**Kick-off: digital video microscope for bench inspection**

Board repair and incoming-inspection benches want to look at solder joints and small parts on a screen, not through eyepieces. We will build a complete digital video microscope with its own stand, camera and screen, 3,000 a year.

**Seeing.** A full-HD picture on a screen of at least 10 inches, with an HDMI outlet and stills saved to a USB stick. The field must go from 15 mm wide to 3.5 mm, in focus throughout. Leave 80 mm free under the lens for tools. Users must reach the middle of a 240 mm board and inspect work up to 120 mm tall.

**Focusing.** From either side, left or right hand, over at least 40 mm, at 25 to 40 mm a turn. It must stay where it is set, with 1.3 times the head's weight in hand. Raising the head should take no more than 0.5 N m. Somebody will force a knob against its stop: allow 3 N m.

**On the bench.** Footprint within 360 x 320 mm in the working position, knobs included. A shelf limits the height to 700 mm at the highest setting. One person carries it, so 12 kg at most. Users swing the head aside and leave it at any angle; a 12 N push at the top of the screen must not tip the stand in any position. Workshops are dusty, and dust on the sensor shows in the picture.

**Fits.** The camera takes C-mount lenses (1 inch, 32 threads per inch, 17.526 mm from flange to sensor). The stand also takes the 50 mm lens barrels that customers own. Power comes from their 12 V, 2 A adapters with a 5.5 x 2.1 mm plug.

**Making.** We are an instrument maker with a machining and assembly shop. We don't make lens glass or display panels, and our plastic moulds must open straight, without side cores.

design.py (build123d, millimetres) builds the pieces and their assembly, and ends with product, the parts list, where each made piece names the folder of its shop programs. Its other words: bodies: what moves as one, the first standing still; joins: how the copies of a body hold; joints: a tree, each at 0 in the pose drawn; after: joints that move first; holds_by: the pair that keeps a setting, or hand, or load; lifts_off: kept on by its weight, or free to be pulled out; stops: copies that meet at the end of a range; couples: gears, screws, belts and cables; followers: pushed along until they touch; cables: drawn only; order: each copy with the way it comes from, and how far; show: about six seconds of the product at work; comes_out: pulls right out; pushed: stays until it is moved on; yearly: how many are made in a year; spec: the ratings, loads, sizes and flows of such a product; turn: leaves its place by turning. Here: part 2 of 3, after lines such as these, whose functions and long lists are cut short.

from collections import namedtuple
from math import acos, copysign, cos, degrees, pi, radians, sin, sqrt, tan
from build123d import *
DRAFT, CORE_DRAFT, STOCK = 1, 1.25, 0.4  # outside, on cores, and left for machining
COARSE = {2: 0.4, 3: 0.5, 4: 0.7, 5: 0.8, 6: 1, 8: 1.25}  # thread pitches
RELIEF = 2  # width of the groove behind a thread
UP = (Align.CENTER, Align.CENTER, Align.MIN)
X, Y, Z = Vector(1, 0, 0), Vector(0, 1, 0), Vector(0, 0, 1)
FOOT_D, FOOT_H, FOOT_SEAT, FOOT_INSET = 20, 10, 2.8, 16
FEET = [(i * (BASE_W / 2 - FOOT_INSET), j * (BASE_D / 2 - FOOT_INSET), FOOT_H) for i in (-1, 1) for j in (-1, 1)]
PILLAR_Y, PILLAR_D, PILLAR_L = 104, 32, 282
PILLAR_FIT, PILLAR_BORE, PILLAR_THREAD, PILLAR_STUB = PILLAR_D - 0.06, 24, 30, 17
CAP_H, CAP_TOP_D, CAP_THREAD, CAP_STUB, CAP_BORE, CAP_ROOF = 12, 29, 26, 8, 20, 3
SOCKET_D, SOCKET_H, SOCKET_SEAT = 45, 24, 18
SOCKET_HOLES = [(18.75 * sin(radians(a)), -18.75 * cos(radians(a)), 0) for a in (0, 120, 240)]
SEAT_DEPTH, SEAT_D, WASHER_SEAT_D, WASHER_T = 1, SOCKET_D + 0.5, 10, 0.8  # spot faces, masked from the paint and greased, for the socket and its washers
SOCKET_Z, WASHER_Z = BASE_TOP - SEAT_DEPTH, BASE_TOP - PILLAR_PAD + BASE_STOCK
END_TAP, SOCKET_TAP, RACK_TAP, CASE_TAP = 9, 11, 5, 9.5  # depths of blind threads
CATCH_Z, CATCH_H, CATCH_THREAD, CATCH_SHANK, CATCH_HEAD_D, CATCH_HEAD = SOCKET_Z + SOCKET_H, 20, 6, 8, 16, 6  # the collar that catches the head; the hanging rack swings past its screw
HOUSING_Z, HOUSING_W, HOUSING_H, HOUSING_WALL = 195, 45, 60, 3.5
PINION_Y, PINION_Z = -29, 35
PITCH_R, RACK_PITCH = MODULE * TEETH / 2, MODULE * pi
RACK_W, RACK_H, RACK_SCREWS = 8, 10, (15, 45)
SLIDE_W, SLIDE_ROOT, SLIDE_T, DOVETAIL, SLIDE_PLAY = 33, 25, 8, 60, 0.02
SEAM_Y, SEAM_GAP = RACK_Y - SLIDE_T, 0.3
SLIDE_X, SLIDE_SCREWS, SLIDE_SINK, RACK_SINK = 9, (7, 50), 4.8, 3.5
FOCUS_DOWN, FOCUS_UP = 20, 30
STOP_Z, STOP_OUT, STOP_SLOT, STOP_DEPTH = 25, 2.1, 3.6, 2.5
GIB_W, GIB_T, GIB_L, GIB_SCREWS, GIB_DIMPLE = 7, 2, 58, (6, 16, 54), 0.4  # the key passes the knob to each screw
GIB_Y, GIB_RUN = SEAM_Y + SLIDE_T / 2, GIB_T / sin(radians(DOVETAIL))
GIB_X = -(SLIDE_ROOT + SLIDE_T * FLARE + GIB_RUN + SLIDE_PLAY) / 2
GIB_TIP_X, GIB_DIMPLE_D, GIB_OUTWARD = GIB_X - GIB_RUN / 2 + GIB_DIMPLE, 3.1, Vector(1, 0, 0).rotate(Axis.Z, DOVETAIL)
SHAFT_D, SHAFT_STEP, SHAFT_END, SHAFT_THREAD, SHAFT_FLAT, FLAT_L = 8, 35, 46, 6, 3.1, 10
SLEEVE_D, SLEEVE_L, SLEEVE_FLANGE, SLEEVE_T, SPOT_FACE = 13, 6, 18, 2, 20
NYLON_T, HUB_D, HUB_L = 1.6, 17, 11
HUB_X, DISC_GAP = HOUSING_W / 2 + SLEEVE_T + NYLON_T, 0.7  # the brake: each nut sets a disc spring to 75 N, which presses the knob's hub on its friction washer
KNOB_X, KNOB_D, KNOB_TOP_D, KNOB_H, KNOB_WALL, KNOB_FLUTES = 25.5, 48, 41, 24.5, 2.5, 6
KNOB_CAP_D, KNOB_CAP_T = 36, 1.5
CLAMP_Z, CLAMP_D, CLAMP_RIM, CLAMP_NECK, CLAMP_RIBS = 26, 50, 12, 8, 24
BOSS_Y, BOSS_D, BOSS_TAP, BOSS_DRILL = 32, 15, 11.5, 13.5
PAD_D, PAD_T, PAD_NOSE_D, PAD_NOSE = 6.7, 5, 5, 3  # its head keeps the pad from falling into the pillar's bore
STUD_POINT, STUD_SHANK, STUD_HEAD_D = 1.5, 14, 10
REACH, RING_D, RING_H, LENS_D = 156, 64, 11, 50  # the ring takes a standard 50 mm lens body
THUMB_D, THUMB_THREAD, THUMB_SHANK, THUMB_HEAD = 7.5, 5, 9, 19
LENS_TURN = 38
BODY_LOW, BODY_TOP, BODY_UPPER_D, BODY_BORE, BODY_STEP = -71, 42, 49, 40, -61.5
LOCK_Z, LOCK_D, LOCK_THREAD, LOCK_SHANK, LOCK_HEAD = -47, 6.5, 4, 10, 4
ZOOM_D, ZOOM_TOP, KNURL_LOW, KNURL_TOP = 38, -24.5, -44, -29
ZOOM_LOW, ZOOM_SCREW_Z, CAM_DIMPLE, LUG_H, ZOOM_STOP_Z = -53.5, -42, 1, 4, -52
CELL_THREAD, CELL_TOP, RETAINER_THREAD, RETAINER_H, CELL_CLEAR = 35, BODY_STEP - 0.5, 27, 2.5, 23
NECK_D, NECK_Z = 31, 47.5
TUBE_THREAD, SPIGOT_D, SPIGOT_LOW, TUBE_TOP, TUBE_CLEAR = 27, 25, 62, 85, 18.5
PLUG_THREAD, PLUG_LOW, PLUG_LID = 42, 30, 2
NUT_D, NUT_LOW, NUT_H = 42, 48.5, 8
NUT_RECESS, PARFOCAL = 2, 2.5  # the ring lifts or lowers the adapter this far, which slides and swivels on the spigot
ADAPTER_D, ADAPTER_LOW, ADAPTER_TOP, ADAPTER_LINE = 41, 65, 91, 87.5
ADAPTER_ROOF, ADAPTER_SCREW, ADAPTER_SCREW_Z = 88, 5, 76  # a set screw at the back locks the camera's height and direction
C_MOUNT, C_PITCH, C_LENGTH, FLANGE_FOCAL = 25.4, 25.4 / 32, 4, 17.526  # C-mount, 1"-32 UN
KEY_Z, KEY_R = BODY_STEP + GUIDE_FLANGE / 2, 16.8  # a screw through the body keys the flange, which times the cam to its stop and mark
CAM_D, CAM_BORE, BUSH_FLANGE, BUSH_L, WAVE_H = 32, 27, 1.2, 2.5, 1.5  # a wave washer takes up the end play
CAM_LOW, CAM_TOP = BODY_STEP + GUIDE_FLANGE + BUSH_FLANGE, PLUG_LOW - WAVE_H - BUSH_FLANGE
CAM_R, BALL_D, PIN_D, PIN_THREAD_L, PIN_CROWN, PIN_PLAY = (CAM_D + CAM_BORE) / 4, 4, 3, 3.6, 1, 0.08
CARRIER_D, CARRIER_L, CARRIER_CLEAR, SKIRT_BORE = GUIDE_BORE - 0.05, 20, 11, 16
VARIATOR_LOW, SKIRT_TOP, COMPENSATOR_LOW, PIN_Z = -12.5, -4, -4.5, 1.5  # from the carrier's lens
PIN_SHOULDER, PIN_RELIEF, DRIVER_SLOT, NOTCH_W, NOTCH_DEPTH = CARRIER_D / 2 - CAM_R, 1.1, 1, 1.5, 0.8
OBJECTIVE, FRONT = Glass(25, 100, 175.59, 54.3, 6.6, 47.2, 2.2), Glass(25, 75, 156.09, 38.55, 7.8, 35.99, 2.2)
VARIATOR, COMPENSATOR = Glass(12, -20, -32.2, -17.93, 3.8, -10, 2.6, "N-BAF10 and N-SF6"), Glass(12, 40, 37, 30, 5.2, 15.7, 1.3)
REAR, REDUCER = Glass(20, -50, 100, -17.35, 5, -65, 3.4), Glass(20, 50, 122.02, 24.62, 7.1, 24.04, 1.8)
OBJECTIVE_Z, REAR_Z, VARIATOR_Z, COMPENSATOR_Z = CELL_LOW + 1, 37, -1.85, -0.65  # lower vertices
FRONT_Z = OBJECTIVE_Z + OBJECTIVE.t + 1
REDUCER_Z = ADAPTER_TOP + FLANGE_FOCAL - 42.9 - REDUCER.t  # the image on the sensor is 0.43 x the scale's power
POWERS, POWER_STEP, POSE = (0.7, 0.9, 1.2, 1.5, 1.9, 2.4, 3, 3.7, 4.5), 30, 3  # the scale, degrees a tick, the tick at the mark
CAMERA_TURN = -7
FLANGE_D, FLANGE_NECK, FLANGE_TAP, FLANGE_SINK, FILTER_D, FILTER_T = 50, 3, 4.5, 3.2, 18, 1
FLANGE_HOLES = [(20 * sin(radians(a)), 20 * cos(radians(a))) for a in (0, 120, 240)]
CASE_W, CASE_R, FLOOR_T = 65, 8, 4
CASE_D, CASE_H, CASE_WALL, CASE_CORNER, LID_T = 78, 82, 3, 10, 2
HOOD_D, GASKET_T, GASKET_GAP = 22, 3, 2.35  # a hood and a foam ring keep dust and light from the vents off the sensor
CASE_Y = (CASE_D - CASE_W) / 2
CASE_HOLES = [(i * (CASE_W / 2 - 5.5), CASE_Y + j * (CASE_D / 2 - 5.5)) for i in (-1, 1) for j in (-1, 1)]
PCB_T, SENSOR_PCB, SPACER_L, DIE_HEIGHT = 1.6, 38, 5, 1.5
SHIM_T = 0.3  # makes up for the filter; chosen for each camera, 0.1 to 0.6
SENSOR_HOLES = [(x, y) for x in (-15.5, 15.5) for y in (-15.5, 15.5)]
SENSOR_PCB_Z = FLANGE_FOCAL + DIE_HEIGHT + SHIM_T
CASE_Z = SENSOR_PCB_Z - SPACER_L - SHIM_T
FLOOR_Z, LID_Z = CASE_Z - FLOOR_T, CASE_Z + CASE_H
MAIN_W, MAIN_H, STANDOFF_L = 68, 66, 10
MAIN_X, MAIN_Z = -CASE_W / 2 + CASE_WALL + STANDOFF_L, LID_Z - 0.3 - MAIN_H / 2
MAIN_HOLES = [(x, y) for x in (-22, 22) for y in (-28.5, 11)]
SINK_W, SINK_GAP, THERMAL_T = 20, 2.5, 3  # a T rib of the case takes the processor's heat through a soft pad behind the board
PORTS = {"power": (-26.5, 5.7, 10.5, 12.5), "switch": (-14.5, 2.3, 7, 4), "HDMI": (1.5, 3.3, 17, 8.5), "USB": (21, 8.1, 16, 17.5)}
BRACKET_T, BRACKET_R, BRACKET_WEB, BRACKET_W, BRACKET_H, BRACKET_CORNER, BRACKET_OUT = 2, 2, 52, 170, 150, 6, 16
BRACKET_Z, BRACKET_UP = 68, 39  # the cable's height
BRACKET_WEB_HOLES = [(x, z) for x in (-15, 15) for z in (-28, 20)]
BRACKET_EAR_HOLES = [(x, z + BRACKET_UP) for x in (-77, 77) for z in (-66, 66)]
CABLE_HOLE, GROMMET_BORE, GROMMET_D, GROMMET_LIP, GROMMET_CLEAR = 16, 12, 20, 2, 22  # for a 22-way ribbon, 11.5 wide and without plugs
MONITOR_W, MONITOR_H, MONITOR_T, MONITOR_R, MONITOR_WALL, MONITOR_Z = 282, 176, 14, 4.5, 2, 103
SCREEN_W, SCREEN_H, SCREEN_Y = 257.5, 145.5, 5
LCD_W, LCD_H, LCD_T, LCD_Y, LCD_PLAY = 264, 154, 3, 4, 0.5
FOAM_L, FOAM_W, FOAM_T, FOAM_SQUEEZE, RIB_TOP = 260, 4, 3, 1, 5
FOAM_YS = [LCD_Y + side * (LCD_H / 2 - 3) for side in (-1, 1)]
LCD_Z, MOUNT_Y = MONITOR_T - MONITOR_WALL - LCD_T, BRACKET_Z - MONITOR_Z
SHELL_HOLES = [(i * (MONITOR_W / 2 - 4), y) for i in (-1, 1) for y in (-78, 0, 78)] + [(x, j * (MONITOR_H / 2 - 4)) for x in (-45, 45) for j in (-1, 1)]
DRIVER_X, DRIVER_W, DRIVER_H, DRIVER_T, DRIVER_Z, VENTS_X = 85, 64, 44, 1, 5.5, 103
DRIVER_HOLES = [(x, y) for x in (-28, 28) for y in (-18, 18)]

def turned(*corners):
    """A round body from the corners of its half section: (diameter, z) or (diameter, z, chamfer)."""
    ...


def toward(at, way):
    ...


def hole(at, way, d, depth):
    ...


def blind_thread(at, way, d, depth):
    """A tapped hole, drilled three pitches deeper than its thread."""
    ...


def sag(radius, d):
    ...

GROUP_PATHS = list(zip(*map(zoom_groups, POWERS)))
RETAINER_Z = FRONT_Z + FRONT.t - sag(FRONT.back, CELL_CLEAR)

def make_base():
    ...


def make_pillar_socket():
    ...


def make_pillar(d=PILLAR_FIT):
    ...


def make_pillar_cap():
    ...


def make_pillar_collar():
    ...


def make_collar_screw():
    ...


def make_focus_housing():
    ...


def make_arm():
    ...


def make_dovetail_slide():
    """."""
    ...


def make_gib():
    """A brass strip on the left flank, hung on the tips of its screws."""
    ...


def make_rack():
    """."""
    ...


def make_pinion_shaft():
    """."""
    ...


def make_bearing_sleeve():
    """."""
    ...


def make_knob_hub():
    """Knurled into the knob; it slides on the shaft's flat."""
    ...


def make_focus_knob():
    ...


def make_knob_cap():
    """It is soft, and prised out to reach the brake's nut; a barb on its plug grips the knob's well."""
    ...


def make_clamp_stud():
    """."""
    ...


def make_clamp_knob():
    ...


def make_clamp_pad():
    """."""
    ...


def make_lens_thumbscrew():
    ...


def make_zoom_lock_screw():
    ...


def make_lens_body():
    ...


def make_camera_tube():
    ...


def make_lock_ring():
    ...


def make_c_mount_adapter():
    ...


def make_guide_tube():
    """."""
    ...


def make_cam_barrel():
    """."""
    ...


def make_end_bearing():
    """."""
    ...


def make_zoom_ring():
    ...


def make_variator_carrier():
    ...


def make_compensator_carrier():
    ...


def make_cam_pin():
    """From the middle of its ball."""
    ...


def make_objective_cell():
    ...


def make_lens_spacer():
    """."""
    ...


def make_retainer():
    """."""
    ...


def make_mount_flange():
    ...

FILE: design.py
def case_section():
    """The extruded tube, with solid corners for the screws and the cooling rib."""
    with BuildSketch() as section:
        with Locations((0, CASE_Y)):
            Rectangle(CASE_W - 2 * CASE_WALL, CASE_D - 2 * CASE_WALL)
        chamfer(section.vertices(), CASE_CORNER)
        fillet(section.vertices(), 2)
        with Locations((MAIN_X - SINK_GAP, CASE_Y)):
            Rectangle(CASE_WALL, SINK_W, align=(Align.MAX, Align.CENTER), mode=Mode.SUBTRACT)
            Rectangle(STANDOFF_L, CASE_WALL, align=(Align.MAX, Align.CENTER), mode=Mode.SUBTRACT)
        fillet(section.vertices().filter_by_position(Axis.Y, CASE_Y - SINK_W, CASE_Y + SINK_W), 1)
    with BuildSketch() as tube:
        with Locations((0, CASE_Y)):
            RectangleRounded(CASE_W, CASE_D, CASE_R)
        add(section.sketch, mode=Mode.SUBTRACT)
    return tube.face()

def make_camera_case():
    with BuildPart() as case:
        extrude(case_section(), CASE_H, dir=Z)
        for x, y in CASE_HOLES:
            blind_thread((x, y, 0), Z, 3, CASE_TAP)
            blind_thread((x, y, CASE_H), -Z, 3, CASE_TAP)
        for y, z in MAIN_HOLES:
            hole((-CASE_W / 2, y + CASE_Y, z + MAIN_Z - CASE_Z), X, 3.4, CASE_WALL)
        for x, z, d in [(0, 0, GROMMET_CLEAR)] + [(x, z, 3) for x, z in BRACKET_WEB_HOLES]:
            hole((x, -CASE_W / 2, z + BRACKET_Z - CASE_Z), Y, d, CASE_WALL)
    return case.part


def floor_outline():
    with BuildSketch() as outline:
        with Locations((0, CASE_Y)):
            RectangleRounded(CASE_W, CASE_D, CASE_R)
        Circle(HOOD_D / 2 + 0.3, mode=Mode.SUBTRACT)
    return outline.face()


def make_camera_floor():
    with BuildPart() as floor:
        extrude(floor_outline(), FLOOR_T, dir=Z)
        with Locations([toward(at, -Z) for at in CASE_HOLES]):
            CounterSinkHole(1.7, 3.4, FLOOR_T + 1, 90)
        for d, places in ((3, FLANGE_HOLES), (2, SENSOR_HOLES)):
            for at in places:
                hole(at, Z, d, FLOOR_T)
    return floor.part


def lid_outline():
    """."""
    with BuildSketch() as outline:
        with Locations((0, CASE_Y)):
            RectangleRounded(CASE_W, CASE_D, CASE_R)
        with Locations(CASE_HOLES):
            Circle(1.7, mode=Mode.SUBTRACT)
        for along, above, width, height in PORTS.values():
            with Locations((MAIN_X + PCB_T + above, CASE_Y + along)):
                RectangleRounded(height, width, 0.8, mode=Mode.SUBTRACT)
        with Locations((14, CASE_Y)), GridLocations(0, 7, 1, 7):  # vents
            SlotOverall(22, 2.5, mode=Mode.SUBTRACT)
    return outline.face()


def make_camera_lid():
    with BuildPart() as lid:
        extrude(lid_outline(), LID_T, dir=Z)
    return lid.part


def board(width, height, thickness, holes, d):
    """."""
    with BuildPart() as pcb:
        with BuildSketch():
            Rectangle(width, height)
            with Locations(holes):
                Circle(d / 2, mode=Mode.SUBTRACT)
        extrude(amount=thickness)
    return pcb.part


def make_sensor_board():
    return board(SENSOR_PCB, SENSOR_PCB, PCB_T, SENSOR_HOLES, 2.2)


def make_main_board():
    return board(MAIN_W, MAIN_H, PCB_T, MAIN_HOLES, 3.2)


def make_screen_bracket():
    """A hat section: its web on the camera at z = 0, its ears on the monitor."""
    t, web, ear = BRACKET_T, BRACKET_WEB / 2, BRACKET_W / 2
    with BuildPart() as bracket:
        with BuildSketch(Plane.XZ.offset(-BRACKET_UP)) as hat:
            Polygon((0, 0), (web, 0), (web, BRACKET_OUT - t), (ear, BRACKET_OUT - t), (ear, BRACKET_OUT), (web - t, BRACKET_OUT), (web - t, t), (0, t), align=None)
            for x, z, r in ((web, 0, BRACKET_R + t), (web - t, t, BRACKET_R), (web, BRACKET_OUT - t, BRACKET_R), (web - t, BRACKET_OUT, BRACKET_R + t)):
                fillet(hat.vertices().sort_by_distance((x, z, 0))[0], r)
            mirror(about=Plane.YZ)
        extrude(amount=BRACKET_H / 2, both=True)
        fillet(bracket.edges().filter_by(Axis.Z).filter_by(lambda edge: abs(edge.center().X) > ear - t), BRACKET_CORNER)
        for at in BRACKET_WEB_HOLES + BRACKET_EAR_HOLES:
            hole(at, Z, 3.4, BRACKET_OUT)
        hole((0, 0), Z, CABLE_HOLE, t)
    return bracket.part


def bezel_outside():
    with BuildPart() as bezel:
        with BuildSketch(Plane.XY.offset(MONITOR_WALL)):
            RectangleRounded(MONITOR_W, MONITOR_H, MONITOR_R)
        extrude(amount=MONITOR_T - MONITOR_WALL, taper=DRAFT)
        fillet(bezel.edges().group_by(Axis.Z)[-1], 1)
        with BuildSketch(Plane((0, SCREEN_Y, MONITOR_T - MONITOR_WALL))):
            Rectangle(SCREEN_W, SCREEN_H)
        extrude(amount=MONITOR_WALL, taper=-20, mode=Mode.SUBTRACT)
    return bezel.part


def make_bezel():
    depth = MONITOR_T - 2 * MONITOR_WALL
    with BuildPart() as bezel:
        add(bezel_outside())
        with BuildSketch(Plane.XY.offset(MONITOR_WALL)):
            RectangleRounded(MONITOR_W - 2 * MONITOR_WALL, MONITOR_H - 2 * MONITOR_WALL, MONITOR_R - MONITOR_WALL)
        extrude(amount=depth, taper=DRAFT, mode=Mode.SUBTRACT)
        for x, y in SHELL_HOLES:  # screw bosses
            with BuildSketch(Plane((x, y, MONITOR_WALL), x_dir=X * x if abs(x) > LCD_W / 2 else Y * y)):
                Circle(2.3)
                Rectangle(2.6, 4.6, align=(Align.MIN, Align.CENTER))
            extrude(amount=depth, taper=-0.5)
            with Locations((x, y, MONITOR_WALL)):
                Cone(0.9, 0.8, 8.3, align=UP, mode=Mode.SUBTRACT)
        with BuildSketch(Plane((0, LCD_Y, LCD_Z + 0.5))):  # tabs that place the panel
            with GridLocations(LCD_W + 2 * LCD_PLAY + 1.2, 80, 2, 2):
                Rectangle(1.2, 12)
            with GridLocations(160, LCD_H + 2 * LCD_PLAY + 1.2, 2, 2):
                Rectangle(12, 1.2)
        extrude(amount=LCD_T - 0.5, taper=-DRAFT)
    return bezel.part


def rear_shell_outside():
    with BuildPart() as shell:
        with BuildSketch(Plane.XY.offset(MONITOR_WALL)):
            RectangleRounded(MONITOR_W, MONITOR_H, MONITOR_R)
        extrude(amount=-MONITOR_WALL, taper=3)
        fillet(shell.edges().group_by(Axis.Z)[0], 1)
    return shell.part

def make_rear_shell():
    """Its ribs."""
    wall = MONITOR_WALL
    with BuildPart() as shell:
        add(rear_shell_outside())
        ribs = [(0, y, FOAM_L, 1, LCD_Z - FOAM_T + FOAM_SQUEEZE) for y in FOAM_YS]  # these press the panel into the bezel
        ribs += [(side * x, LCD_Y, 1, FOAM_YS[1] - FOAM_YS[0], RIB_TOP) for side in (-1, 1) for x in (20, LCD_W / 2 - 6)]
        for x, y, w, h, top in ribs:
            with BuildSketch(Plane((x, y, top))):
                Rectangle(w, h)
            extrude(amount=wall - top, taper=-DRAFT)
        for x, y in BRACKET_EAR_HOLES:
            with Locations((x, y + MOUNT_Y, wall)):
                Cone(4.1, 4, LCD_Z - wall - 1, align=UP)
            hole((x, y + MOUNT_Y, 0), Z, 4, LCD_Z)
        for x, y in DRIVER_HOLES:
            with Locations((x + DRIVER_X, y + MOUNT_Y, wall)):
                Cone(3.1, 3, DRIVER_Z - wall, align=UP)
            hole((x + DRIVER_X, y + MOUNT_Y, DRIVER_Z), -Z, 3, 4)
        with BuildSketch():
            with Locations(SHELL_HOLES):
                Circle(1.25)
            with Locations((0, MOUNT_Y)):
                Circle(CABLE_HOLE / 2)
            with Locations((VENTS_X, MOUNT_Y)), GridLocations(6, 0, 5, 1):
                SlotOverall(26, 2.5, rotation=90)
        extrude(amount=wall, mode=Mode.SUBTRACT)
    return shell.part


# Bought parts

def make_glass(glass, lift=0):
    """From the rim of its back."""
    vertex = lift - sag(glass.back, glass.d)
    with BuildPart() as lens:
        with BuildSketch(Plane.XZ):
            with BuildLine():
                low, top = [[(d / 2, vertex + z + way * sag(r, d)) for d in (0, glass.d / 2, glass.d)] for z, way, r in ((0, 1, glass.back), (glass.t, -1, glass.face))]
                ThreePointArc(*low)
                ThreePointArc(*top)
                Line(low[0], top[0])
                Line(low[2], top[2])
            make_face()
        revolve(axis=Axis.Z)
    return lens.part


def make_flint(glass):
    return make_glass(glass._replace(face=-glass.seam, t=glass.flint))


def make_crown(glass):
    return make_glass(glass._replace(back=glass.seam, t=glass.t - glass.flint), glass.flint + sag(glass.seam, glass.d) - sag(glass.back, glass.d))


def face_up(glass, vertex):
    return Pos(0, 0, vertex + sag(glass.back, glass.d))


def face_down(glass, vertex):
    return Pos(0, 0, vertex + glass.t - sag(glass.back, glass.d)) * FLIP


def make_ring(bore, d, height, z=0):
    return turned((bore, z), (d, z), (d, z + height), (bore, z + height))


def make_screw(d, length, head_d=0, head_h=0, edge=0.3, sunk=False, point=0):
    """A socket screw; without a head, a set screw."""
    head = [(d, (d - head_d) / 2), (head_d, 0)] if sunk else [(d, 0), (head_d, 0), (head_d, head_h, edge)] if head_d else [(d, 0)]
    tip = [(d / 4, -length), (d, point - length)] if point else [(d, -length, 0.12 * d)]
    with BuildPart() as screw:
        add(turned((0, -length), *tip, *head, (0, head_h)))
        with BuildSketch(Plane.XY.offset(head_h)):
            RegularPolygon(d * (0.33 if head_d else 0.25), 6, major_radius=False)
        extrude(amount=-0.4 * d, mode=Mode.SUBTRACT)
    return screw.part


def make_foot():
    """The rubber, and the washer that is moulded into it."""
    washer = make_ring(4.3, 10.6, 1, -FOOT_SEAT)
    return turned((4.3, 0), (FOOT_D, 0), (17, -FOOT_H, 0.8), (9, -FOOT_H), (9, -FOOT_SEAT), (4.3, -FOOT_SEAT)) - washer, washer


def make_tipped_screw(d, length, tip_d, tip_l, out):
    """A steel set screw and its soft tip."""
    tip = make_ring(0, tip_d, tip_l)
    return Pos(0, 0, length) * make_screw(d, length - out) - tip, tip


def make_insert(d, length):
    return turned((d, 0), (d + 1, 0), (d + 1, -length), (d, -length))


def make_brake_nut():
    with BuildPart() as nut:
        with BuildSketch():
            RegularPolygon(5, 6, major_radius=False)
        extrude(amount=5.2)
        add(turned((0, 0), (9.4, 0), (9.4, 7, 0.7), (0, 7)))
        hole((0, 0, 0), Z, SHAFT_THREAD, 7)
    return nut.part


def make_disc_spring():
    """At its free height."""
    return turned((12.5, 0), (12.5, 0.35), (6.2, 0.8), (6.2, 0.45))


def make_wave_washer():
    """At its working height."""
    t, wave = 0.4, (WAVE_H - 0.4) / 2
    rims = [Edge.make_spline([Vector(d / 2, 0, wave * (1 + cos(radians(3 * a)))).rotate(Axis.Z, a) for a in range(0, 360, 10)], periodic=True) for d in (24.7, 29.6)]
    with BuildPart() as washer:
        extrude(Face.make_surface_from_curves(*rims), t, dir=Z)
    return washer.part


def make_grommet():
    top, low = GROMMET_LIP, -BRACKET_T - GROMMET_LIP
    return turned((GROMMET_BORE, top, 0.4), (GROMMET_D, top, 0.8), (GROMMET_D, 0), (CABLE_HOLE, 0), (CABLE_HOLE, -BRACKET_T), (GROMMET_D, -BRACKET_T), (GROMMET_D, low, 0.8), (GROMMET_BORE, low, 0.4))


def make_panel_foam():
    with BuildPart() as strip:
        Box(FOAM_L, FOAM_W, FOAM_T, align=UP)
    return strip.part


def make_thermal_pad():
    with BuildPart() as pad:
        Box(SINK_W - 2, SINK_W - 2, THERMAL_T, align=UP)
    return pad.part


def make_standoff():
    with BuildPart() as standoff:
        with BuildSketch():
            RegularPolygon(5.5 / 2, 6, major_radius=False, rotation=30)
        extrude(amount=STANDOFF_L)
        add(turned((3, 0), (6.5, 0, 0.45), (6.5, STANDOFF_L, 0.45), (3, STANDOFF_L)), mode=Mode.INTERSECT)
    return standoff.part

def make_lcd_panel():
    with BuildPart() as panel:
        Box(LCD_W, LCD_H, LCD_T, align=UP)
    return panel.part


def make_display_driver():
    with BuildPart() as driver:
        add(board(DRIVER_W, DRIVER_H, DRIVER_T, DRIVER_HOLES, 2.4))
        with Locations((0, 0, DRIVER_T)):
            Box(14, 14, 1.5, align=UP)
            with Locations((2 - DRIVER_W / 2, 0), (DRIVER_W / 2 - 2, 0)):
                Box(4, 18, 2, align=UP)
    return driver.part


CATCH = Pos(0, PILLAR_Y, CATCH_Z)
CATCH_LOCK = CATCH * toward((PILLAR_D / 2 - 0.02, 0, CATCH_H / 2), X)
HOUSING = Pos(0, PILLAR_Y, HOUSING_Z)
PINION = HOUSING * Plane((0, PINION_Y, PINION_Z), x_dir=-Y, z_dir=X).location
SHAFT_SIDES = [PINION, PINION * Rot(180, 0, 0)]
CLAMP = HOUSING * toward((0, PILLAR_D / 2 - 0.02, CLAMP_Z), Y)
SLIDE = HOUSING * Pos(0, SEAM_Y)
ARM = HOUSING * Pos(0, -REACH, HOUSING_H)
RING_GUIDES = [ARM * toward(way * (LENS_D / 2 - 0.02) - Z * RING_H / 2, way) for way in (X, -X)]
LENS = ARM * Rot(0, 0, LENS_TURN)
ADAPTER_LOCK = LENS * toward((0, SPIGOT_D / 2 - 0.04, ADAPTER_SCREW_Z), Y)
VARIATOR_AT, COMPENSATOR_AT = [LENS * Pos(0, 0, path[POSE]) for path in GROUP_PATHS]
CAMERA = ARM * Pos(0, 0, ADAPTER_TOP) * Rot(0, 0, CAMERA_TURN)
MAIN = CAMERA * Plane((MAIN_X, CASE_Y, MAIN_Z), x_dir=Y, z_dir=X).location
SENSOR = CAMERA * Pos(0, 0, SENSOR_PCB_Z + PCB_T) * Rot(0, 180, 0)
BRACKET = CAMERA * Pos(0, -CASE_W / 2, BRACKET_Z) * Rot(90, 0, 0)
MONITOR = BRACKET * Pos(0, -MOUNT_Y, BRACKET_OUT)
DRIVER = MONITOR * Pos(DRIVER_X, MOUNT_Y, DRIVER_Z)
FLIP = Rot(180, 0, 0)

if __name__ == "__main__":
    sleeve, hub, knob, cap, bearing, pin, standoff = make_bearing_sleeve(), make_knob_hub(), make_focus_knob(), make_knob_cap(), make_end_bearing(), make_cam_pin(), make_standoff()
    (foot, foot_washer), washer, disc, nut = make_foot(), make_ring(4.3, 9, WASHER_T), make_disc_spring(), make_brake_nut()
    (ring_screw, ring_tip), (adapter_screw, adapter_tip) = make_tipped_screw(4, 6, 2, 1.9, 1), make_tipped_screw(ADAPTER_SCREW, 8, 2.4, 2.3, 1.2)
    nylon, spacer, foam, insert_m3x6, insert_m2x3 = make_ring(8.4, 16, NYLON_T), make_ring(2.2, 4, SPACER_L), make_panel_foam(), make_insert(3, 6), make_insert(2, 3)
    shim = make_ring(2.2, 4, SHIM_T)
    cap_m4x16, cap_m4x8, cap_m3x8, cap_m2x10 = make_screw(4, 16, 7, 4), make_screw(4, 8, 7, 4), make_screw(3, 8, 5.5, 3), make_screw(2, 10, 3.8, 2)
    button_m4x10, button_m3x5, button_m3x8 = make_screw(4, 10, 7.6, 2.2, 1.7), make_screw(3, 5, 5.7, 1.65, 1.3), make_screw(3, 8, 5.7, 1.65, 1.3)
    sunk_m3x12, pan_m2x4, tap_22x95 = make_screw(3, 12, 6.7, sunk=True), make_screw(2, 4, 4, 1.6, 0.8), make_screw(2.2, 9.5, 4.2, 1.8, 0.7, point=1.7)
    set_m3x4, set_m3x6, set_m3x8, set_m3x10 = [make_screw(3, length) for length in (4, 6, 8, 10)]
    assembly = Compound(children=[
        Location() * make_base(),  # Base-1
        *[Pos(at) * foot for at in FEET],  # Foot
        *[Pos(at) * foot_washer for at in FEET],  # Foot washer
        *[Pos(x, y, z - FOOT_SEAT) * FLIP * button_m4x10 for x, y, z in FEET],  # Foot screw
        Pos(0, PILLAR_Y, SOCKET_Z) * make_pillar_socket(),  # Pillar socket-1
        *[Pos(x, y + PILLAR_Y, WASHER_Z - WASHER_T) * washer for x, y, _ in SOCKET_HOLES],  # Socket washer
        *[Pos(x, y + PILLAR_Y, WASHER_Z - WASHER_T) * FLIP * cap_m4x16 for x, y, _ in SOCKET_HOLES],  # Socket screw
        Pos(0, PILLAR_Y, SOCKET_Z + SOCKET_SEAT - PILLAR_STUB) * make_pillar(),  # Pillar-1
        Pos(0, PILLAR_Y, SOCKET_Z + SOCKET_SEAT - PILLAR_STUB + PILLAR_L) * make_pillar_cap(),  # Pillar cap-1
        CATCH * make_pillar_collar(),  # Pillar collar-1
        CATCH_LOCK * make_collar_screw(),  # Collar screw-1
        HOUSING * make_focus_housing(),  # Focus housing-1
        CLAMP * make_clamp_pad(),  # Clamp pad-1
        CLAMP * Pos(0, 0, PAD_T) * make_clamp_stud(),  # Clamp stud-1
        CLAMP * Pos(0, 0, PAD_T + STUD_SHANK) * make_clamp_knob(),  # Clamp knob-1
        HOUSING * Pos(GIB_X, GIB_Y, HOUSING_H / 2) * Rot(0, 0, 180 - DOVETAIL) * make_gib(),  # Gib-1
        *[HOUSING * toward((GIB_TIP_X - 6, GIB_Y, z), -X) * set_m3x6 for z in GIB_SCREWS],  # Gib screw
        PINION * make_pinion_shaft(),  # Pinion shaft-1
        *[side * Pos(0, 0, HOUSING_W / 2) * sleeve for side in SHAFT_SIDES],  # Bearing sleeve
        *[side * Pos(0, 0, HOUSING_W / 2 + SLEEVE_T) * nylon for side in SHAFT_SIDES],  # Friction washer
        *[side * Pos(0, 0, HUB_X) * hub for side in SHAFT_SIDES],  # Knob hub
        *[side * Pos(0, 0, KNOB_X) * knob for side in SHAFT_SIDES],  # Focus knob
        *[side * Pos(0, 0, HUB_X + HUB_L) * disc for side in SHAFT_SIDES],  # Disc spring
        *[side * Pos(0, 0, HUB_X + HUB_L + DISC_GAP) * nut for side in SHAFT_SIDES],  # Brake nut
        *[side * Pos(0, 0, KNOB_X + KNOB_H - KNOB_CAP_T) * cap for side in SHAFT_SIDES],  # Knob cap
        ARM * make_arm(),  # Arm-1
        SLIDE * make_dovetail_slide(),  # Dovetail slide-1
        *[SLIDE * toward((x, SLIDE_T - SLIDE_SINK, z), Y) * cap_m4x8 for x in (-SLIDE_X, SLIDE_X) for z in SLIDE_SCREWS],  # Slide screw
        SLIDE * Pos(0, SLIDE_T) * make_rack(),  # Rack-1
        *[SLIDE * toward((0, RACK_SINK, z), -Y) * cap_m3x8 for z in RACK_SCREWS],  # Rack screw
        *[SLIDE * toward((x, SLIDE_T + STOP_OUT - 10, STOP_Z), -Y) * set_m3x10 for x in (-SLIDE_X, SLIDE_X)],  # Travel stop
        ARM * toward((0, 0.02 - LENS_D / 2, -RING_H / 2), -Y) * make_lens_thumbscrew(),  # Lens thumbscrew-1
        *[at * ring_screw for at in RING_GUIDES],  # Ring screw
        *[at * ring_tip for at in RING_GUIDES],  # Ring screw tip
        LENS * make_lens_body(),  # Lens body-1
        LENS * toward((ZOOM_D / 2, 0, LOCK_Z), X) * make_zoom_lock_screw(),  # Zoom lock screw-1
        LENS * make_camera_tube(),  # Camera tube-1
        LENS * make_lock_ring(),  # Lock ring-1
        LENS * make_c_mount_adapter(),  # C mount adapter-1
        ADAPTER_LOCK * adapter_screw,  # Adapter screw-1
        ADAPTER_LOCK * adapter_tip,  # Adapter screw tip-1
        LENS * make_guide_tube(),  # Guide tube-1
        LENS * toward((0, KEY_R + 8, KEY_Z), Y) * set_m3x8,  # Guide screw-1
        LENS * make_cam_barrel(),  # Cam barrel-1
        *[LENS * place * bearing for place in (Pos(0, 0, CAM_LOW), Pos(0, 0, CAM_TOP) * FLIP)],  # End bearing
        LENS * Pos(0, 0, PLUG_LOW - WAVE_H) * make_wave_washer(),  # Wave washer-1
        LENS * make_zoom_ring(),  # Zoom ring-1
        LENS * toward((0, CAM_D / 2 - CAM_DIMPLE + 4, ZOOM_SCREW_Z), Y) * set_m3x4,  # Zoom ring screw-1
        LENS * toward((0, LENS_D / 2 - 0.2, ZOOM_STOP_Z), Y) * set_m3x8,  # Zoom stop-1
        VARIATOR_AT * make_variator_carrier(),  # Variator carrier-1
        COMPENSATOR_AT * make_compensator_carrier(),  # Compensator carrier-1
        *[at * toward((0, CAM_R, PIN_Z), Y) * pin for at in (VARIATOR_AT, COMPENSATOR_AT)],  # Cam pin
        LENS * make_objective_cell(),  # Objective cell-1
        LENS * make_lens_spacer(),  # Lens spacer-1
        LENS * Pos(0, 0, RETAINER_Z) * make_retainer(),  # Retainer-1
        LENS * face_up(OBJECTIVE, OBJECTIVE_Z) * make_flint(OBJECTIVE),  # Objective flint-1
        LENS * face_up(OBJECTIVE, OBJECTIVE_Z) * make_crown(OBJECTIVE),  # Objective crown-1
        LENS * face_down(FRONT, FRONT_Z) * make_crown(FRONT),  # Front crown-1
        LENS * face_down(FRONT, FRONT_Z) * make_flint(FRONT),  # Front flint-1
        VARIATOR_AT * face_up(VARIATOR, VARIATOR_Z) * make_flint(VARIATOR),  # Variator flint-1
        VARIATOR_AT * face_up(VARIATOR, VARIATOR_Z) * make_crown(VARIATOR),  # Variator crown-1
        COMPENSATOR_AT * face_down(COMPENSATOR, COMPENSATOR_Z) * make_crown(COMPENSATOR),  # Compensator crown-1
        COMPENSATOR_AT * face_down(COMPENSATOR, COMPENSATOR_Z) * make_flint(COMPENSATOR),  # Compensator flint-1
        LENS * face_up(REAR, REAR_Z) * make_flint(REAR),  # Rear flint-1
        LENS * face_up(REAR, REAR_Z) * make_crown(REAR),  # Rear crown-1
        LENS * face_down(REDUCER, REDUCER_Z) * make_crown(REDUCER),  # Reducer crown-1
        LENS * face_down(REDUCER, REDUCER_Z) * make_flint(REDUCER),  # Reducer flint-1
        CAMERA * make_mount_flange(),  # Mount flange-1
        *[CAMERA * Pos(x, y, FLANGE_NECK + FLANGE_SINK) * FLIP * cap_m3x8 for x, y in FLANGE_HOLES],  # Flange screw
        CAMERA * Pos(0, 0, FLOOR_Z - FILTER_T) * make_ring(0, FILTER_D, FILTER_T),  # Infrared filter-1
        CAMERA * Pos(0, 0, SENSOR_PCB_Z - GASKET_T) * make_ring(FILTER_D, HOOD_D, GASKET_T),  # Sensor gasket-1

        CAMERA * Pos(0, 0, FLOOR_Z) * make_camera_floor(),  # Camera floor-1
        *[CAMERA * Pos(x, y, FLOOR_Z) * FLIP * sunk_m3x12 for x, y in CASE_HOLES],  # Floor screw
        *[CAMERA * Pos(x, y, CASE_Z) * shim for x, y in SENSOR_HOLES],  # Sensor shim
        *[CAMERA * Pos(x, y, CASE_Z + SHIM_T) * spacer for x, y in SENSOR_HOLES],  # Sensor spacer
        SENSOR * make_sensor_board(),  # Sensor board-1
        *[CAMERA * Pos(x, y, SENSOR_PCB_Z + PCB_T) * cap_m2x10 for x, y in SENSOR_HOLES],  # Sensor screw
        CAMERA * Pos(0, 0, CASE_Z) * make_camera_case(),  # Camera case-1
        MAIN * make_main_board(),  # Main board-1
        MAIN * Pos(0, 0, -SINK_GAP) * make_thermal_pad(),  # Thermal pad-1
        *[MAIN * Pos(x, y, -STANDOFF_L) * standoff for x, y in MAIN_HOLES],  # Standoff
        *[MAIN * Pos(x, y, PCB_T) * button_m3x5 for x, y in MAIN_HOLES],  # Board screw
        *[MAIN * Pos(x, y, -STANDOFF_L - CASE_WALL) * FLIP * button_m3x8 for x, y in MAIN_HOLES],  # Standoff screw
        CAMERA * Pos(0, 0, LID_Z) * make_camera_lid(),  # Camera lid-1
        *[CAMERA * Pos(x, y, LID_Z + LID_T) * button_m3x8 for x, y in CASE_HOLES],  # Lid screw
        BRACKET * make_screen_bracket(),  # Screen bracket-1
        BRACKET * Pos(0, 0, BRACKET_T) * make_grommet(),  # Grommet-1
        *[BRACKET * Pos(x, y, BRACKET_T) * button_m3x5 for x, y in BRACKET_WEB_HOLES],  # Bracket screw
        *[BRACKET * Pos(x, y, BRACKET_OUT - BRACKET_T) * FLIP * button_m3x8 for x, y in BRACKET_EAR_HOLES],  # Monitor screw
        MONITOR * make_rear_shell(),  # Rear shell-1
        *[BRACKET * Pos(x, y, BRACKET_OUT) * FLIP * insert_m3x6 for x, y in BRACKET_EAR_HOLES],  # Monitor insert
        *[DRIVER * Pos(at) * insert_m2x3 for at in DRIVER_HOLES],  # Driver insert
        MONITOR * make_bezel(),  # Bezel-1
        *[MONITOR * Pos(x, y) * FLIP * tap_22x95 for x, y in SHELL_HOLES],  # Shell screw
        MONITOR * Pos(0, LCD_Y, LCD_Z) * make_lcd_panel(),  # LCD panel-1
        *[MONITOR * Pos(0, y, LCD_Z - FOAM_T) * foam for y in FOAM_YS],  # Panel foam
        DRIVER * make_display_driver(),  # Display driver-1
        *[DRIVER * Pos(x, y, DRIVER_T) * pan_m2x4 for x, y in DRIVER_HOLES],  # Driver screw
    ])


def thread(male, d, pitch, start, end):
    """A cut thread; plain numbers are heights on the piece's axis."""
    start, end = [list(p) if hasattr(p, "__iter__") else [0, 0, p] for p in (start, end)]
    return {"male": male, "d": d, "pitch": pitch, "from": start, "to": end}


def made(name, material, finish, *threads):
    return {name: {"folder": name.lower().replace(" ", "_"), "material": material, "finish": finish} | ({"threads": list(threads)} if threads else {})}


def bought(name, kind, material, finish, grams, **more):
    return {name: {"bought": kind, "material": material, "finish": finish, "grams": grams} | more}


def doublet(name, glass, crown, flint):
    kind = f"achromatic doublet {glass.d} mm, f {glass.f} mm, {glass.glasses}, coated 400-700 nm"
    return bought(f"{name} crown", kind, "glass", "clear glass", crown) | bought(f"{name} flint", kind, "glass", "clear glass", flint)


def cemented(name):
    return [f"{name} crown-1", f"{name} flint-1"]


def copies(name, count):
    return [f"{name}-{i + 1}" for i in range(count)]


def point(place, *at):
    return list((place * Pos(*at)).position)


def heading(place, way):
    return list((place * Pos(way)).position - place.position)


def put(what, way=None, travel=30, place=Location()):
    """A step of the assembly; a bare name stands for that piece's first copy."""
    names = what if isinstance(what, list) else [what if what[0] == "@" or what[-1].isdigit() else what + "-1"]
    return {"put": names} | ({"from": heading(place, way), "travel": travel} if way is not None else {})


def cable(d, *stations):
    return {"d": d, "finish": "black plastic", "through": [["camera", point(place, *at), heading(place, way)] for place, at, way in stations]}


def group(name, *steps):
    return {"group": name, "steps": list(steps)}


def copies_in(steps):
    return [name for step in steps for name in (copies_in(step["steps"]) if "steps" in step else step["put"]) if name[0] != "@"]


ALLOY, CAST, STEEL, BRASS, BLACK = "aluminium 6061-T6", "aluminium A380", "free-cutting steel 11SMnPb30", "brass C360", "#1f1f1f anodised"
MALE, FEMALE = True, False
PIN_HOLE = thread(FEMALE, 2, COARSE[2], (0, CARRIER_D / 2, PIN_Z), (0, VARIATOR.d / 2, PIN_Z))
FOOT, RING_SCREW, BRASS_TIPPED = "rubber foot 20 x 10, screw hole M4, 9 kg", "set screw with nylon tip M4 x 6, socket 2", "set screw with brass tip M5 x 8, socket 2.5"
ADAPTER_LOCKING = ["Adapter screw-1", "Adapter screw tip-1"]
FOCUS_RATIO = radians(PITCH_R)

MOVING_GROUPS = {"variator": ["Variator carrier-1", *cemented("Variator"), "Cam pin-1"], "compensator": ["Compensator carrier-1", *cemented("Compensator"), "Cam pin-2"]}
ZOOM_BODY = ["Cam barrel-1", "Zoom ring-1", "Zoom ring screw-1", *copies("End bearing", 2)]

# Socket, gib, guide and zoom ring screws, stops, cam pins, the retainer and the threads of pillar and lens body get thread lock
# Slide, gears, cam, both carriers in the guide's bore, the adapter's spigot and the arm's ring get grease
LENS_STEPS = [
    group("variator", put("Variator carrier"), put(cemented("Variator"), Z)),
    group("compensator", put("Compensator carrier"), put(cemented("Compensator"), Z)),
    group("barrel", put("Cam barrel"), put("End bearing-1", -Z), put("End bearing-2", Z)),
    group("tube", put("Camera tube"), put(cemented("Rear"), -Z), put(cemented("Reducer"), Z)),
    group("zoom", put("Guide tube"), put("@variator", -Z, 50), put("@compensator", Z, 60), put("@barrel", Z, 110), put(copies("Cam pin", 2), Y, 15, LENS),
          put("Zoom ring", Z, 100), put("Zoom ring screw", Y, 10, LENS), put("Wave washer", Z)),
    group("objective", put("Objective cell"), *[put(name, Z) for name in (cemented("Objective"), "Lens spacer", cemented("Front"), "Retainer")]),
    group("lens", put("Lens body"), put("@zoom", Z, 120), put(["Guide screw-1", "Zoom stop-1"], Y, 12, LENS), put("@tube", Z), put("@objective", -Z),
          put("Lock ring", Z, 45), put("C mount adapter", Z), put(ADAPTER_LOCKING, Y, 12, LENS))]
# The ribbon is latched in the driver before the monitor is closed and fed through the grommet; it and the sensor's lead are plugged into the main board before that goes in
CAMERA_STEPS = [
    group("main board", put("Main board"), put(copies("Standoff", 4), -Z, 15, MAIN), put(copies("Board screw", 4), Z, 15, MAIN)),
    group("sensor", put("Mount flange"), put("Infrared filter", Z), put("Camera floor", Z), put(copies("Flange screw", 3), -Z), put(copies("Sensor shim", 4), Z), put(copies("Sensor spacer", 4), Z),
          put("Sensor gasket", Z), put("Sensor board", Z), put(copies("Sensor screw", 4), Z)),
    group("bracket", put("Screen bracket"), put("Grommet", Z, 15, BRACKET)),
    group("panel", put("LCD panel"), put(copies("Panel foam", 2), -Z, 10, MONITOR)),
    group("shell", put("Rear shell"), put(copies("Monitor insert", 4), -Z, 20, MONITOR), put(copies("Driver insert", 4), Z, 20, MONITOR),
          put("Display driver", Z, 20, MONITOR), put(copies("Driver screw", 4), Z, 20, MONITOR)),
    group("monitor", put("Bezel"), put("@panel", -Z, 20, MONITOR), put("@shell", -Z, 20, MONITOR), put(copies("Shell screw", len(SHELL_HOLES)), -Z, 20, MONITOR)),
    group("camera", put("Camera case"), put("Thermal pad", Z, 10, MAIN), put("@bracket", Z, 20, BRACKET), put(copies("Bracket screw", 4), Z, 20, BRACKET),
          put("@monitor", Z, 20, BRACKET), put(copies("Monitor screw", 4), -Z, 15, BRACKET), {"put": ["@main board"], "path": [heading(MAIN, 4 * Z), [0, 0, 80]]},
          put(copies("Standoff screw", 4), -Z, 15, MAIN), put("@sensor", -Z), put(copies("Floor screw", 4), -Z), put("Camera lid", Z), put(copies("Lid screw", 4), Z))]
ARM_STEPS = [
    group("slide", put("Dovetail slide"), put("Rack", Y), put(copies("Rack screw", 2), -Y)),
    group("arm", put("Arm"), put("@slide", Y), put(copies("Slide screw", 4), Y))]
FOCUS_STEPS = [
    group("clamp", put("Clamp stud"), put("Clamp knob", Y)),
    *[group(f"knob-{i}", put(f"Knob hub-{i}"), put(f"Focus knob-{i}", way)) for i, way in ((1, X), (2, -X))],
    group("focus", put("Focus housing"), put("@arm", Z, 90), put("Gib", Z, 70), put(copies("Gib screw", len(GIB_SCREWS)), -X), put(copies("Travel stop", 2), -Y, 20), put("Pinion shaft", X, 70),
          *[put(f"{name}-{i}", way) for name in ("Bearing sleeve", "Friction washer", "@knob", "Disc spring", "Brake nut", "Knob cap") for i, way in ((1, X), (2, -X))],
          put("Clamp pad", Y), put("@clamp", Y))]

product = {
    "name": "Digital video microscope",
    "yearly": 3000,
    "pieces": {
        **made("Base", "cast iron", "#4a4744 paint"),
        **made("Pillar socket", ALLOY, BLACK, thread(FEMALE, PILLAR_THREAD, 1.5, SOCKET_SEAT, 0)),
        **made("Pillar", "mild steel S235", "chrome", thread(MALE, PILLAR_THREAD, 1.5, 0, PILLAR_STUB - 3), thread(FEMALE, CAP_THREAD, 1, PILLAR_L, PILLAR_L - CAP_STUB - 1)),
        **made("Pillar cap", STEEL, "chrome", thread(MALE, CAP_THREAD, 1, -CAP_STUB, -RELIEF)),
        **made("Pillar collar", ALLOY, BLACK, thread(FEMALE, CATCH_THREAD, COARSE[CATCH_THREAD], (SOCKET_D / 2, 0, CATCH_H / 2), (PILLAR_D / 2, 0, CATCH_H / 2))),
        **made("Collar screw", BRASS, "brass", thread(MALE, CATCH_THREAD, COARSE[CATCH_THREAD], 0, CATCH_SHANK - 1.5)),
        **made("Focus housing", CAST, "#2b2928 paint", thread(FEMALE, 8, COARSE[8], (0, BOSS_Y, CLAMP_Z), (0, BOSS_Y - BOSS_TAP, CLAMP_Z))),
        **made("Arm", CAST, "#2b2928 paint", thread(FEMALE, THUMB_THREAD, COARSE[THUMB_THREAD], (0, -RING_D / 2, -RING_H / 2), (0, -LENS_D / 2, -RING_H / 2))),
        **made("Dovetail slide", ALLOY, BLACK),
        **made("Gib", BRASS, "brass"),
        **made("Rack", "steel C45", "blackened steel"),
        **made("Pinion shaft", "alloy steel 42CrMo4", "blackened steel", *[thread(MALE, SHAFT_THREAD, COARSE[SHAFT_THREAD], side * SHAFT_END, side * (SHAFT_STEP + 1.5)) for side in (1, -1)]),
        **made("Bearing sleeve", BRASS, "brass"),
        **made("Knob hub", BRASS, "brass"),
        **made("Focus knob", "ABS", "#262626 plastic"),
        **made("Knob cap", "TPE", "#262626 plastic"),
        **made("Clamp knob", "ABS", "#262626 plastic"),
        **made("Clamp stud", STEEL, "zinc steel", thread(MALE, 8, COARSE[8], STUD_POINT, STUD_SHANK - RELIEF)),
        **made("Clamp pad", BRASS, "brass"),
        **made("Lens thumbscrew", STEEL, "nickel", thread(MALE, THUMB_THREAD, COARSE[THUMB_THREAD], 0, THUMB_SHANK - 1.5)),
        **made("Zoom lock screw", STEEL, "nickel", thread(MALE, LOCK_THREAD, COARSE[LOCK_THREAD], 0, LOCK_SHANK - 1.5)),
        **made("Lens body", ALLOY, BLACK, thread(FEMALE, PLUG_THREAD, 1, BODY_TOP, PLUG_LOW - 1), thread(FEMALE, CELL_THREAD, 1, BODY_LOW, BODY_STEP),
               thread(FEMALE, LOCK_THREAD, COARSE[LOCK_THREAD], (LENS_D / 2, 0, LOCK_Z), (BODY_BORE / 2, 0, LOCK_Z))),
        **made("Camera tube", ALLOY, BLACK, thread(MALE, PLUG_THREAD, 1, PLUG_LOW, BODY_TOP - RELIEF), thread(MALE, TUBE_THREAD, 1, SPIGOT_LOW, NECK_Z + RELIEF)),
        **made("Lock ring", ALLOY, BLACK, thread(FEMALE, TUBE_THREAD, 1, ADAPTER_LOW, NUT_LOW + NUT_RECESS)),
        **made("C mount adapter", ALLOY, BLACK, thread(MALE, C_MOUNT, C_PITCH, ADAPTER_TOP + C_LENGTH, ADAPTER_TOP + 1.1)),
        **made("Guide tube", ALLOY, BLACK),
        **made("Cam barrel", ALLOY, BLACK),
        **made("End bearing", "acetal (POM)", "black plastic"),
        **made("Zoom ring", ALLOY, BLACK),
        **made("Variator carrier", BRASS, "blackened brass", PIN_HOLE),
        **made("Compensator carrier", BRASS, "blackened brass", PIN_HOLE),
        **made("Cam pin", "stainless steel 303", "stainless steel", thread(MALE, 2, COARSE[2], PIN_SHOULDER - PIN_THREAD_L, PIN_SHOULDER - PIN_RELIEF)),
        **made("Objective cell", ALLOY, BLACK, thread(MALE, CELL_THREAD, 1, CELL_TOP, BODY_LOW + RELIEF), thread(FEMALE, RETAINER_THREAD, 0.75, CELL_TOP, RETAINER_Z - 0.5)),
        **made("Lens spacer", ALLOY, BLACK),
        **made("Retainer", ALLOY, BLACK, thread(MALE, RETAINER_THREAD, 0.75, 0, RETAINER_H)),
        **made("Mount flange", ALLOY, BLACK, thread(FEMALE, C_MOUNT, C_PITCH, 0, FLANGE_TAP)),
        **made("Camera floor", "aluminium 5052-H32", BLACK),
        **made("Camera case", "aluminium 6063-T6", BLACK),
        **made("Camera lid", "aluminium 5052-H32", BLACK),
        **made("Sensor board", "FR4", "green"),
        **made("Main board", "FR4", "green"),
        **made("Screen bracket", "aluminium 5052-H32", BLACK),
        **made("Bezel", "ABS", "#f4f4f1 plastic"),
        **made("Rear shell", "ABS", "#f4f4f1 plastic"),
        **doublet("Objective", OBJECTIVE, 3.5, 4), **doublet("Front", FRONT, 4.3, 4.3), **doublet("Reducer", REDUCER, 2.5, 2.4),
        **doublet("Variator", VARIATOR, 1.1, 0.7), **doublet("Compensator", COMPENSATOR, 0.9, 0.8), **doublet("Rear", REAR, 2.8, 3.5),
        **bought("Infrared filter", "infrared-cut filter 18 x 1, passes 380-650 nm", "glass", "clear glass", 0.6),
        **bought("LCD panel", "LCD panel 11.6 inch, 1920 x 1080, LED backlight 12 V 3 W", "glass", "black glossy plastic", 210),
        **bought("Display driver", "HDMI to eDP display driver module 12 V 1 W, input by 22-way ribbon", "FR4", "green plastic", 14),
        **bought("Foot", FOOT, "rubber", "black rubber", 2.8), **bought("Foot washer", FOOT, "zinc steel", "zinc steel", 0.6),
        **bought("Ring screw", RING_SCREW, "steel, 45H", "black steel", 0.3, threads=[thread(MALE, 4, COARSE[4], 1, 6)]), **bought("Ring screw tip", RING_SCREW, "pa66", "white nylon", 0.01),
        **bought("Adapter screw", BRASS_TIPPED, "steel, 45H", "black steel", 0.7, threads=[thread(MALE, ADAPTER_SCREW, COARSE[ADAPTER_SCREW], 1.2, 8)]),
        **bought("Adapter screw tip", BRASS_TIPPED, "brass", "brass", 0.09),
        **bought("Thermal pad", "self-adhesive thermal gap pad 18 x 18 x 3, 3 W/mK", "silicone", "grey rubber", 2.9),
        **bought("Disc spring", "disc spring DIN 2093 C, 12.5 x 6.2 x 0.35, 151 N", "spring steel 51CrV4", "phosphated, dark grey", 0.25, flexible=True),
        **bought("Wave washer", "wave spring washer for bearing 6200, 29.6 x 24.7 x 0.4, 45 N", "spring steel", "bright steel", 0.7, flexible=True),
        **bought("Grommet", "rubber grommet for a 16 mm hole, 16 x 12, 2 mm panel", "rubber", "black rubber", 1.4, flexible=True),
        **bought("Panel foam", "self-adhesive foam tape 4 x 3, 260 long", "foam", "black rubber", 0.5),
        **bought("Sensor gasket", "closed-cell foam washer 22 x 18 x 3", "foam", "black rubber", 0.15),
        **bought("Sensor shim", "shim ring 2.2 x 4 x 0.3, brass, from a set of 0.1 to 0.6 in steps of 0.05", "brass", "brass", 0.02),
        **bought("Sensor spacer", "round spacer M2 x 5, bore 2.2, outside 4, brass", "brass", "brass", 0.4),
        **bought("Standoff", "hexagon standoff M3 x 10, female-female, 5.5 across flats, brass", "brass", "brass", 1.8,
                 threads=[thread(FEMALE, 3, COARSE[3], end, STANDOFF_L / 2) for end in (0, STANDOFF_L)]),
        **{name: {"bought": kind} for name, kind in {
            "Foot screw": "ISO7380 M4x10", "Socket screw": "ISO4762 M4x16", "Socket washer": "ISO7089 M4", "Guide screw": "ISO4026 M3x8", "Gib screw": "ISO4026 M3x6", "Friction washer": "NYLON M8", "Brake nut": "ISO7040 M6",
            "Slide screw": "ISO4762 M4x8", "Rack screw": "ISO4762 M3x8", "Travel stop": "ISO4026 M3x10", "Zoom ring screw": "ISO4026 M3x4", "Zoom stop": "ISO4026 M3x8",
            "Flange screw": "ISO4762 M3x8", "Floor screw": "ISO10642 M3x12", "Sensor screw": "ISO4762 M2x10", "Board screw": "ISO7380 M3x5", "Standoff screw": "ISO7380 M3x8",
            "Lid screw": "ISO7380 M3x8", "Bracket screw": "ISO7380 M3x5", "Monitor screw": "ISO7380 M3x8", "Monitor insert": "INSERT M3x6", "Shell screw": "TAPPING 2.2x9.5",
            "Driver screw": "ISO7045 M2x4", "Driver insert": "INSERT M2x3"}.items()}},
    "bodies": {
        "stand": ["Base-1"],
        "housing": ["Focus housing-1", "Clamp pad-1", "Gib-1", *copies("Gib screw", len(GIB_SCREWS)), *copies("Bearing sleeve", 2)],
        "clamp": ["Clamp stud-1", "Clamp knob-1"],
        "collar": ["Pillar collar-1"], "collar screw": ["Collar screw-1"],
        # The friction washers slip on either face
        "pinion": ["Pinion shaft-1", *[copy for name in ("Friction washer", "Knob hub", "Focus knob", "Disc spring", "Brake nut", "Knob cap") for copy in copies(name, 2)]],
        "arm": [*copies_in(ARM_STEPS), *copies("Ring screw", 2), *copies("Ring screw tip", 2), *copies("Travel stop", 2)], "thumbscrew": ["Lens thumbscrew-1"],
        "lens": [copy for copy in copies_in(LENS_STEPS) if copy not in sum(MOVING_GROUPS.values(), ZOOM_BODY + ADAPTER_LOCKING + ["Lock ring-1", "C mount adapter-1"])],
        "lock ring": ["Lock ring-1"], "adapter screw": ADAPTER_LOCKING, "camera": ["C mount adapter-1", *copies_in(CAMERA_STEPS)],  # the camera also unscrews from its adapter
        "zoom": ZOOM_BODY, "zoom lock": ["Zoom lock screw-1"], **MOVING_GROUPS},  # the end bearings float between tube and barrel

    "joins": [["Clamp knob-1", "Clamp stud-1", "overmould"], *[[f"Focus knob-{i}", f"Knob hub-{i}", "overmould"] for i in (1, 2)], ["Grommet-1", "Screen bracket-1", "snap"],
              *[[glass, mount, "glue"] for glass, mount in (("Variator flint-1", "Variator carrier-1"), ("Compensator crown-1", "Compensator carrier-1"), ("Rear crown-1", "Camera tube-1"),
                                                          ("Reducer crown-1", "Camera tube-1"), ("Infrared filter-1", "Mount flange-1"))],
              *[[strip, "LCD panel-1", "glue"] for strip in copies("Panel foam", 2)], ["Thermal pad-1", "Camera case-1", "glue"],
              *[[sleeve, "Focus housing-1", "glue"] for sleeve in copies("Bearing sleeve", 2)],  # retaining compound
              *[[f"Knob cap-{i}", f"Focus knob-{i}", "press"] for i in (1, 2)],
              *[[insert, "Rear shell-1", "press"] for insert in copies("Monitor insert", 4) + copies("Driver insert", 4)]],  # knurled and melted in
    "joints": [
        {"name": "height", "type": "turn-slide", "on": "stand", "moves": "housing", "at": point(HOUSING, 0, 0, 0), "axis": [0, 0, 1], "comes_out": True,
         "range": {"slide": [CATCH_Z + CATCH_H - HOUSING_Z, 60], "turn": [-180, 180]}, "after": {"clamp": 180}, "holds_by": ["Clamp pad-1", "Pillar-1"]},
        {"name": "collar", "type": "turn-slide", "on": "stand", "moves": "collar", "at": point(CATCH, 0, 0, 0), "axis": [0, 0, 1],
         "range": {"slide": [0, HOUSING_Z - CATCH_H - CATCH_Z], "turn": [-180, 180]}, "after": {"collar screw": 180}, "holds_by": ["Collar screw-1", "Pillar-1"]},
        {"name": "collar screw", "type": "screw", "on": "collar", "moves": "collar screw", "at": point(CATCH_LOCK, 0, 0, 0), "axis": [1, 0, 0], "pitch": COARSE[CATCH_THREAD],
         "range": [0, 7 * 360], "comes_out": True},
        {"name": "clamp", "type": "screw", "on": "housing", "moves": "clamp", "at": point(CLAMP, 0, 0, 0), "axis": [0, 1, 0], "pitch": COARSE[8], "range": [0, 11 * 360], "comes_out": True},
        {"name": "knob", "type": "hinge", "on": "housing", "moves": "pinion", "at": point(PINION, 0, 0, 0), "axis": [-1, 0, 0],
         "range": [-FOCUS_DOWN / FOCUS_RATIO, FOCUS_UP / FOCUS_RATIO], "holds_by": ["Friction washer-1", "Bearing sleeve-1"]},
        {"name": "focus", "type": "slide", "on": "housing", "moves": "arm", "at": point(SLIDE, 0, SLIDE_T / 2, HOUSING_H / 2), "axis": [0, 0, 1], "range": [-FOCUS_DOWN, FOCUS_UP]},
        {"name": "thumbscrew", "type": "screw", "on": "arm", "moves": "thumbscrew", "at": point(ARM, 0, -LENS_D / 2, -RING_H / 2), "axis": [0, -1, 0], "pitch": COARSE[THUMB_THREAD],
         "range": [0, 10 * 360], "comes_out": True},
        {"name": "swivel", "type": "hinge", "on": "arm", "moves": "lens", "at": point(LENS, 0, 0, 0), "axis": [0, 0, 1], "lifts_off": True,
         "after": {"thumbscrew": 180}, "holds_by": ["Lens thumbscrew-1", "Lens body-1"]},
        {"name": "lock ring", "type": "screw", "on": "lens", "moves": "lock ring", "at": point(LENS, 0, 0, NUT_LOW), "axis": [0, 0, 1], "pitch": 1,
         "range": [-360 * PARFOCAL, 360 * PARFOCAL], "after": {"adapter screw": 180}},
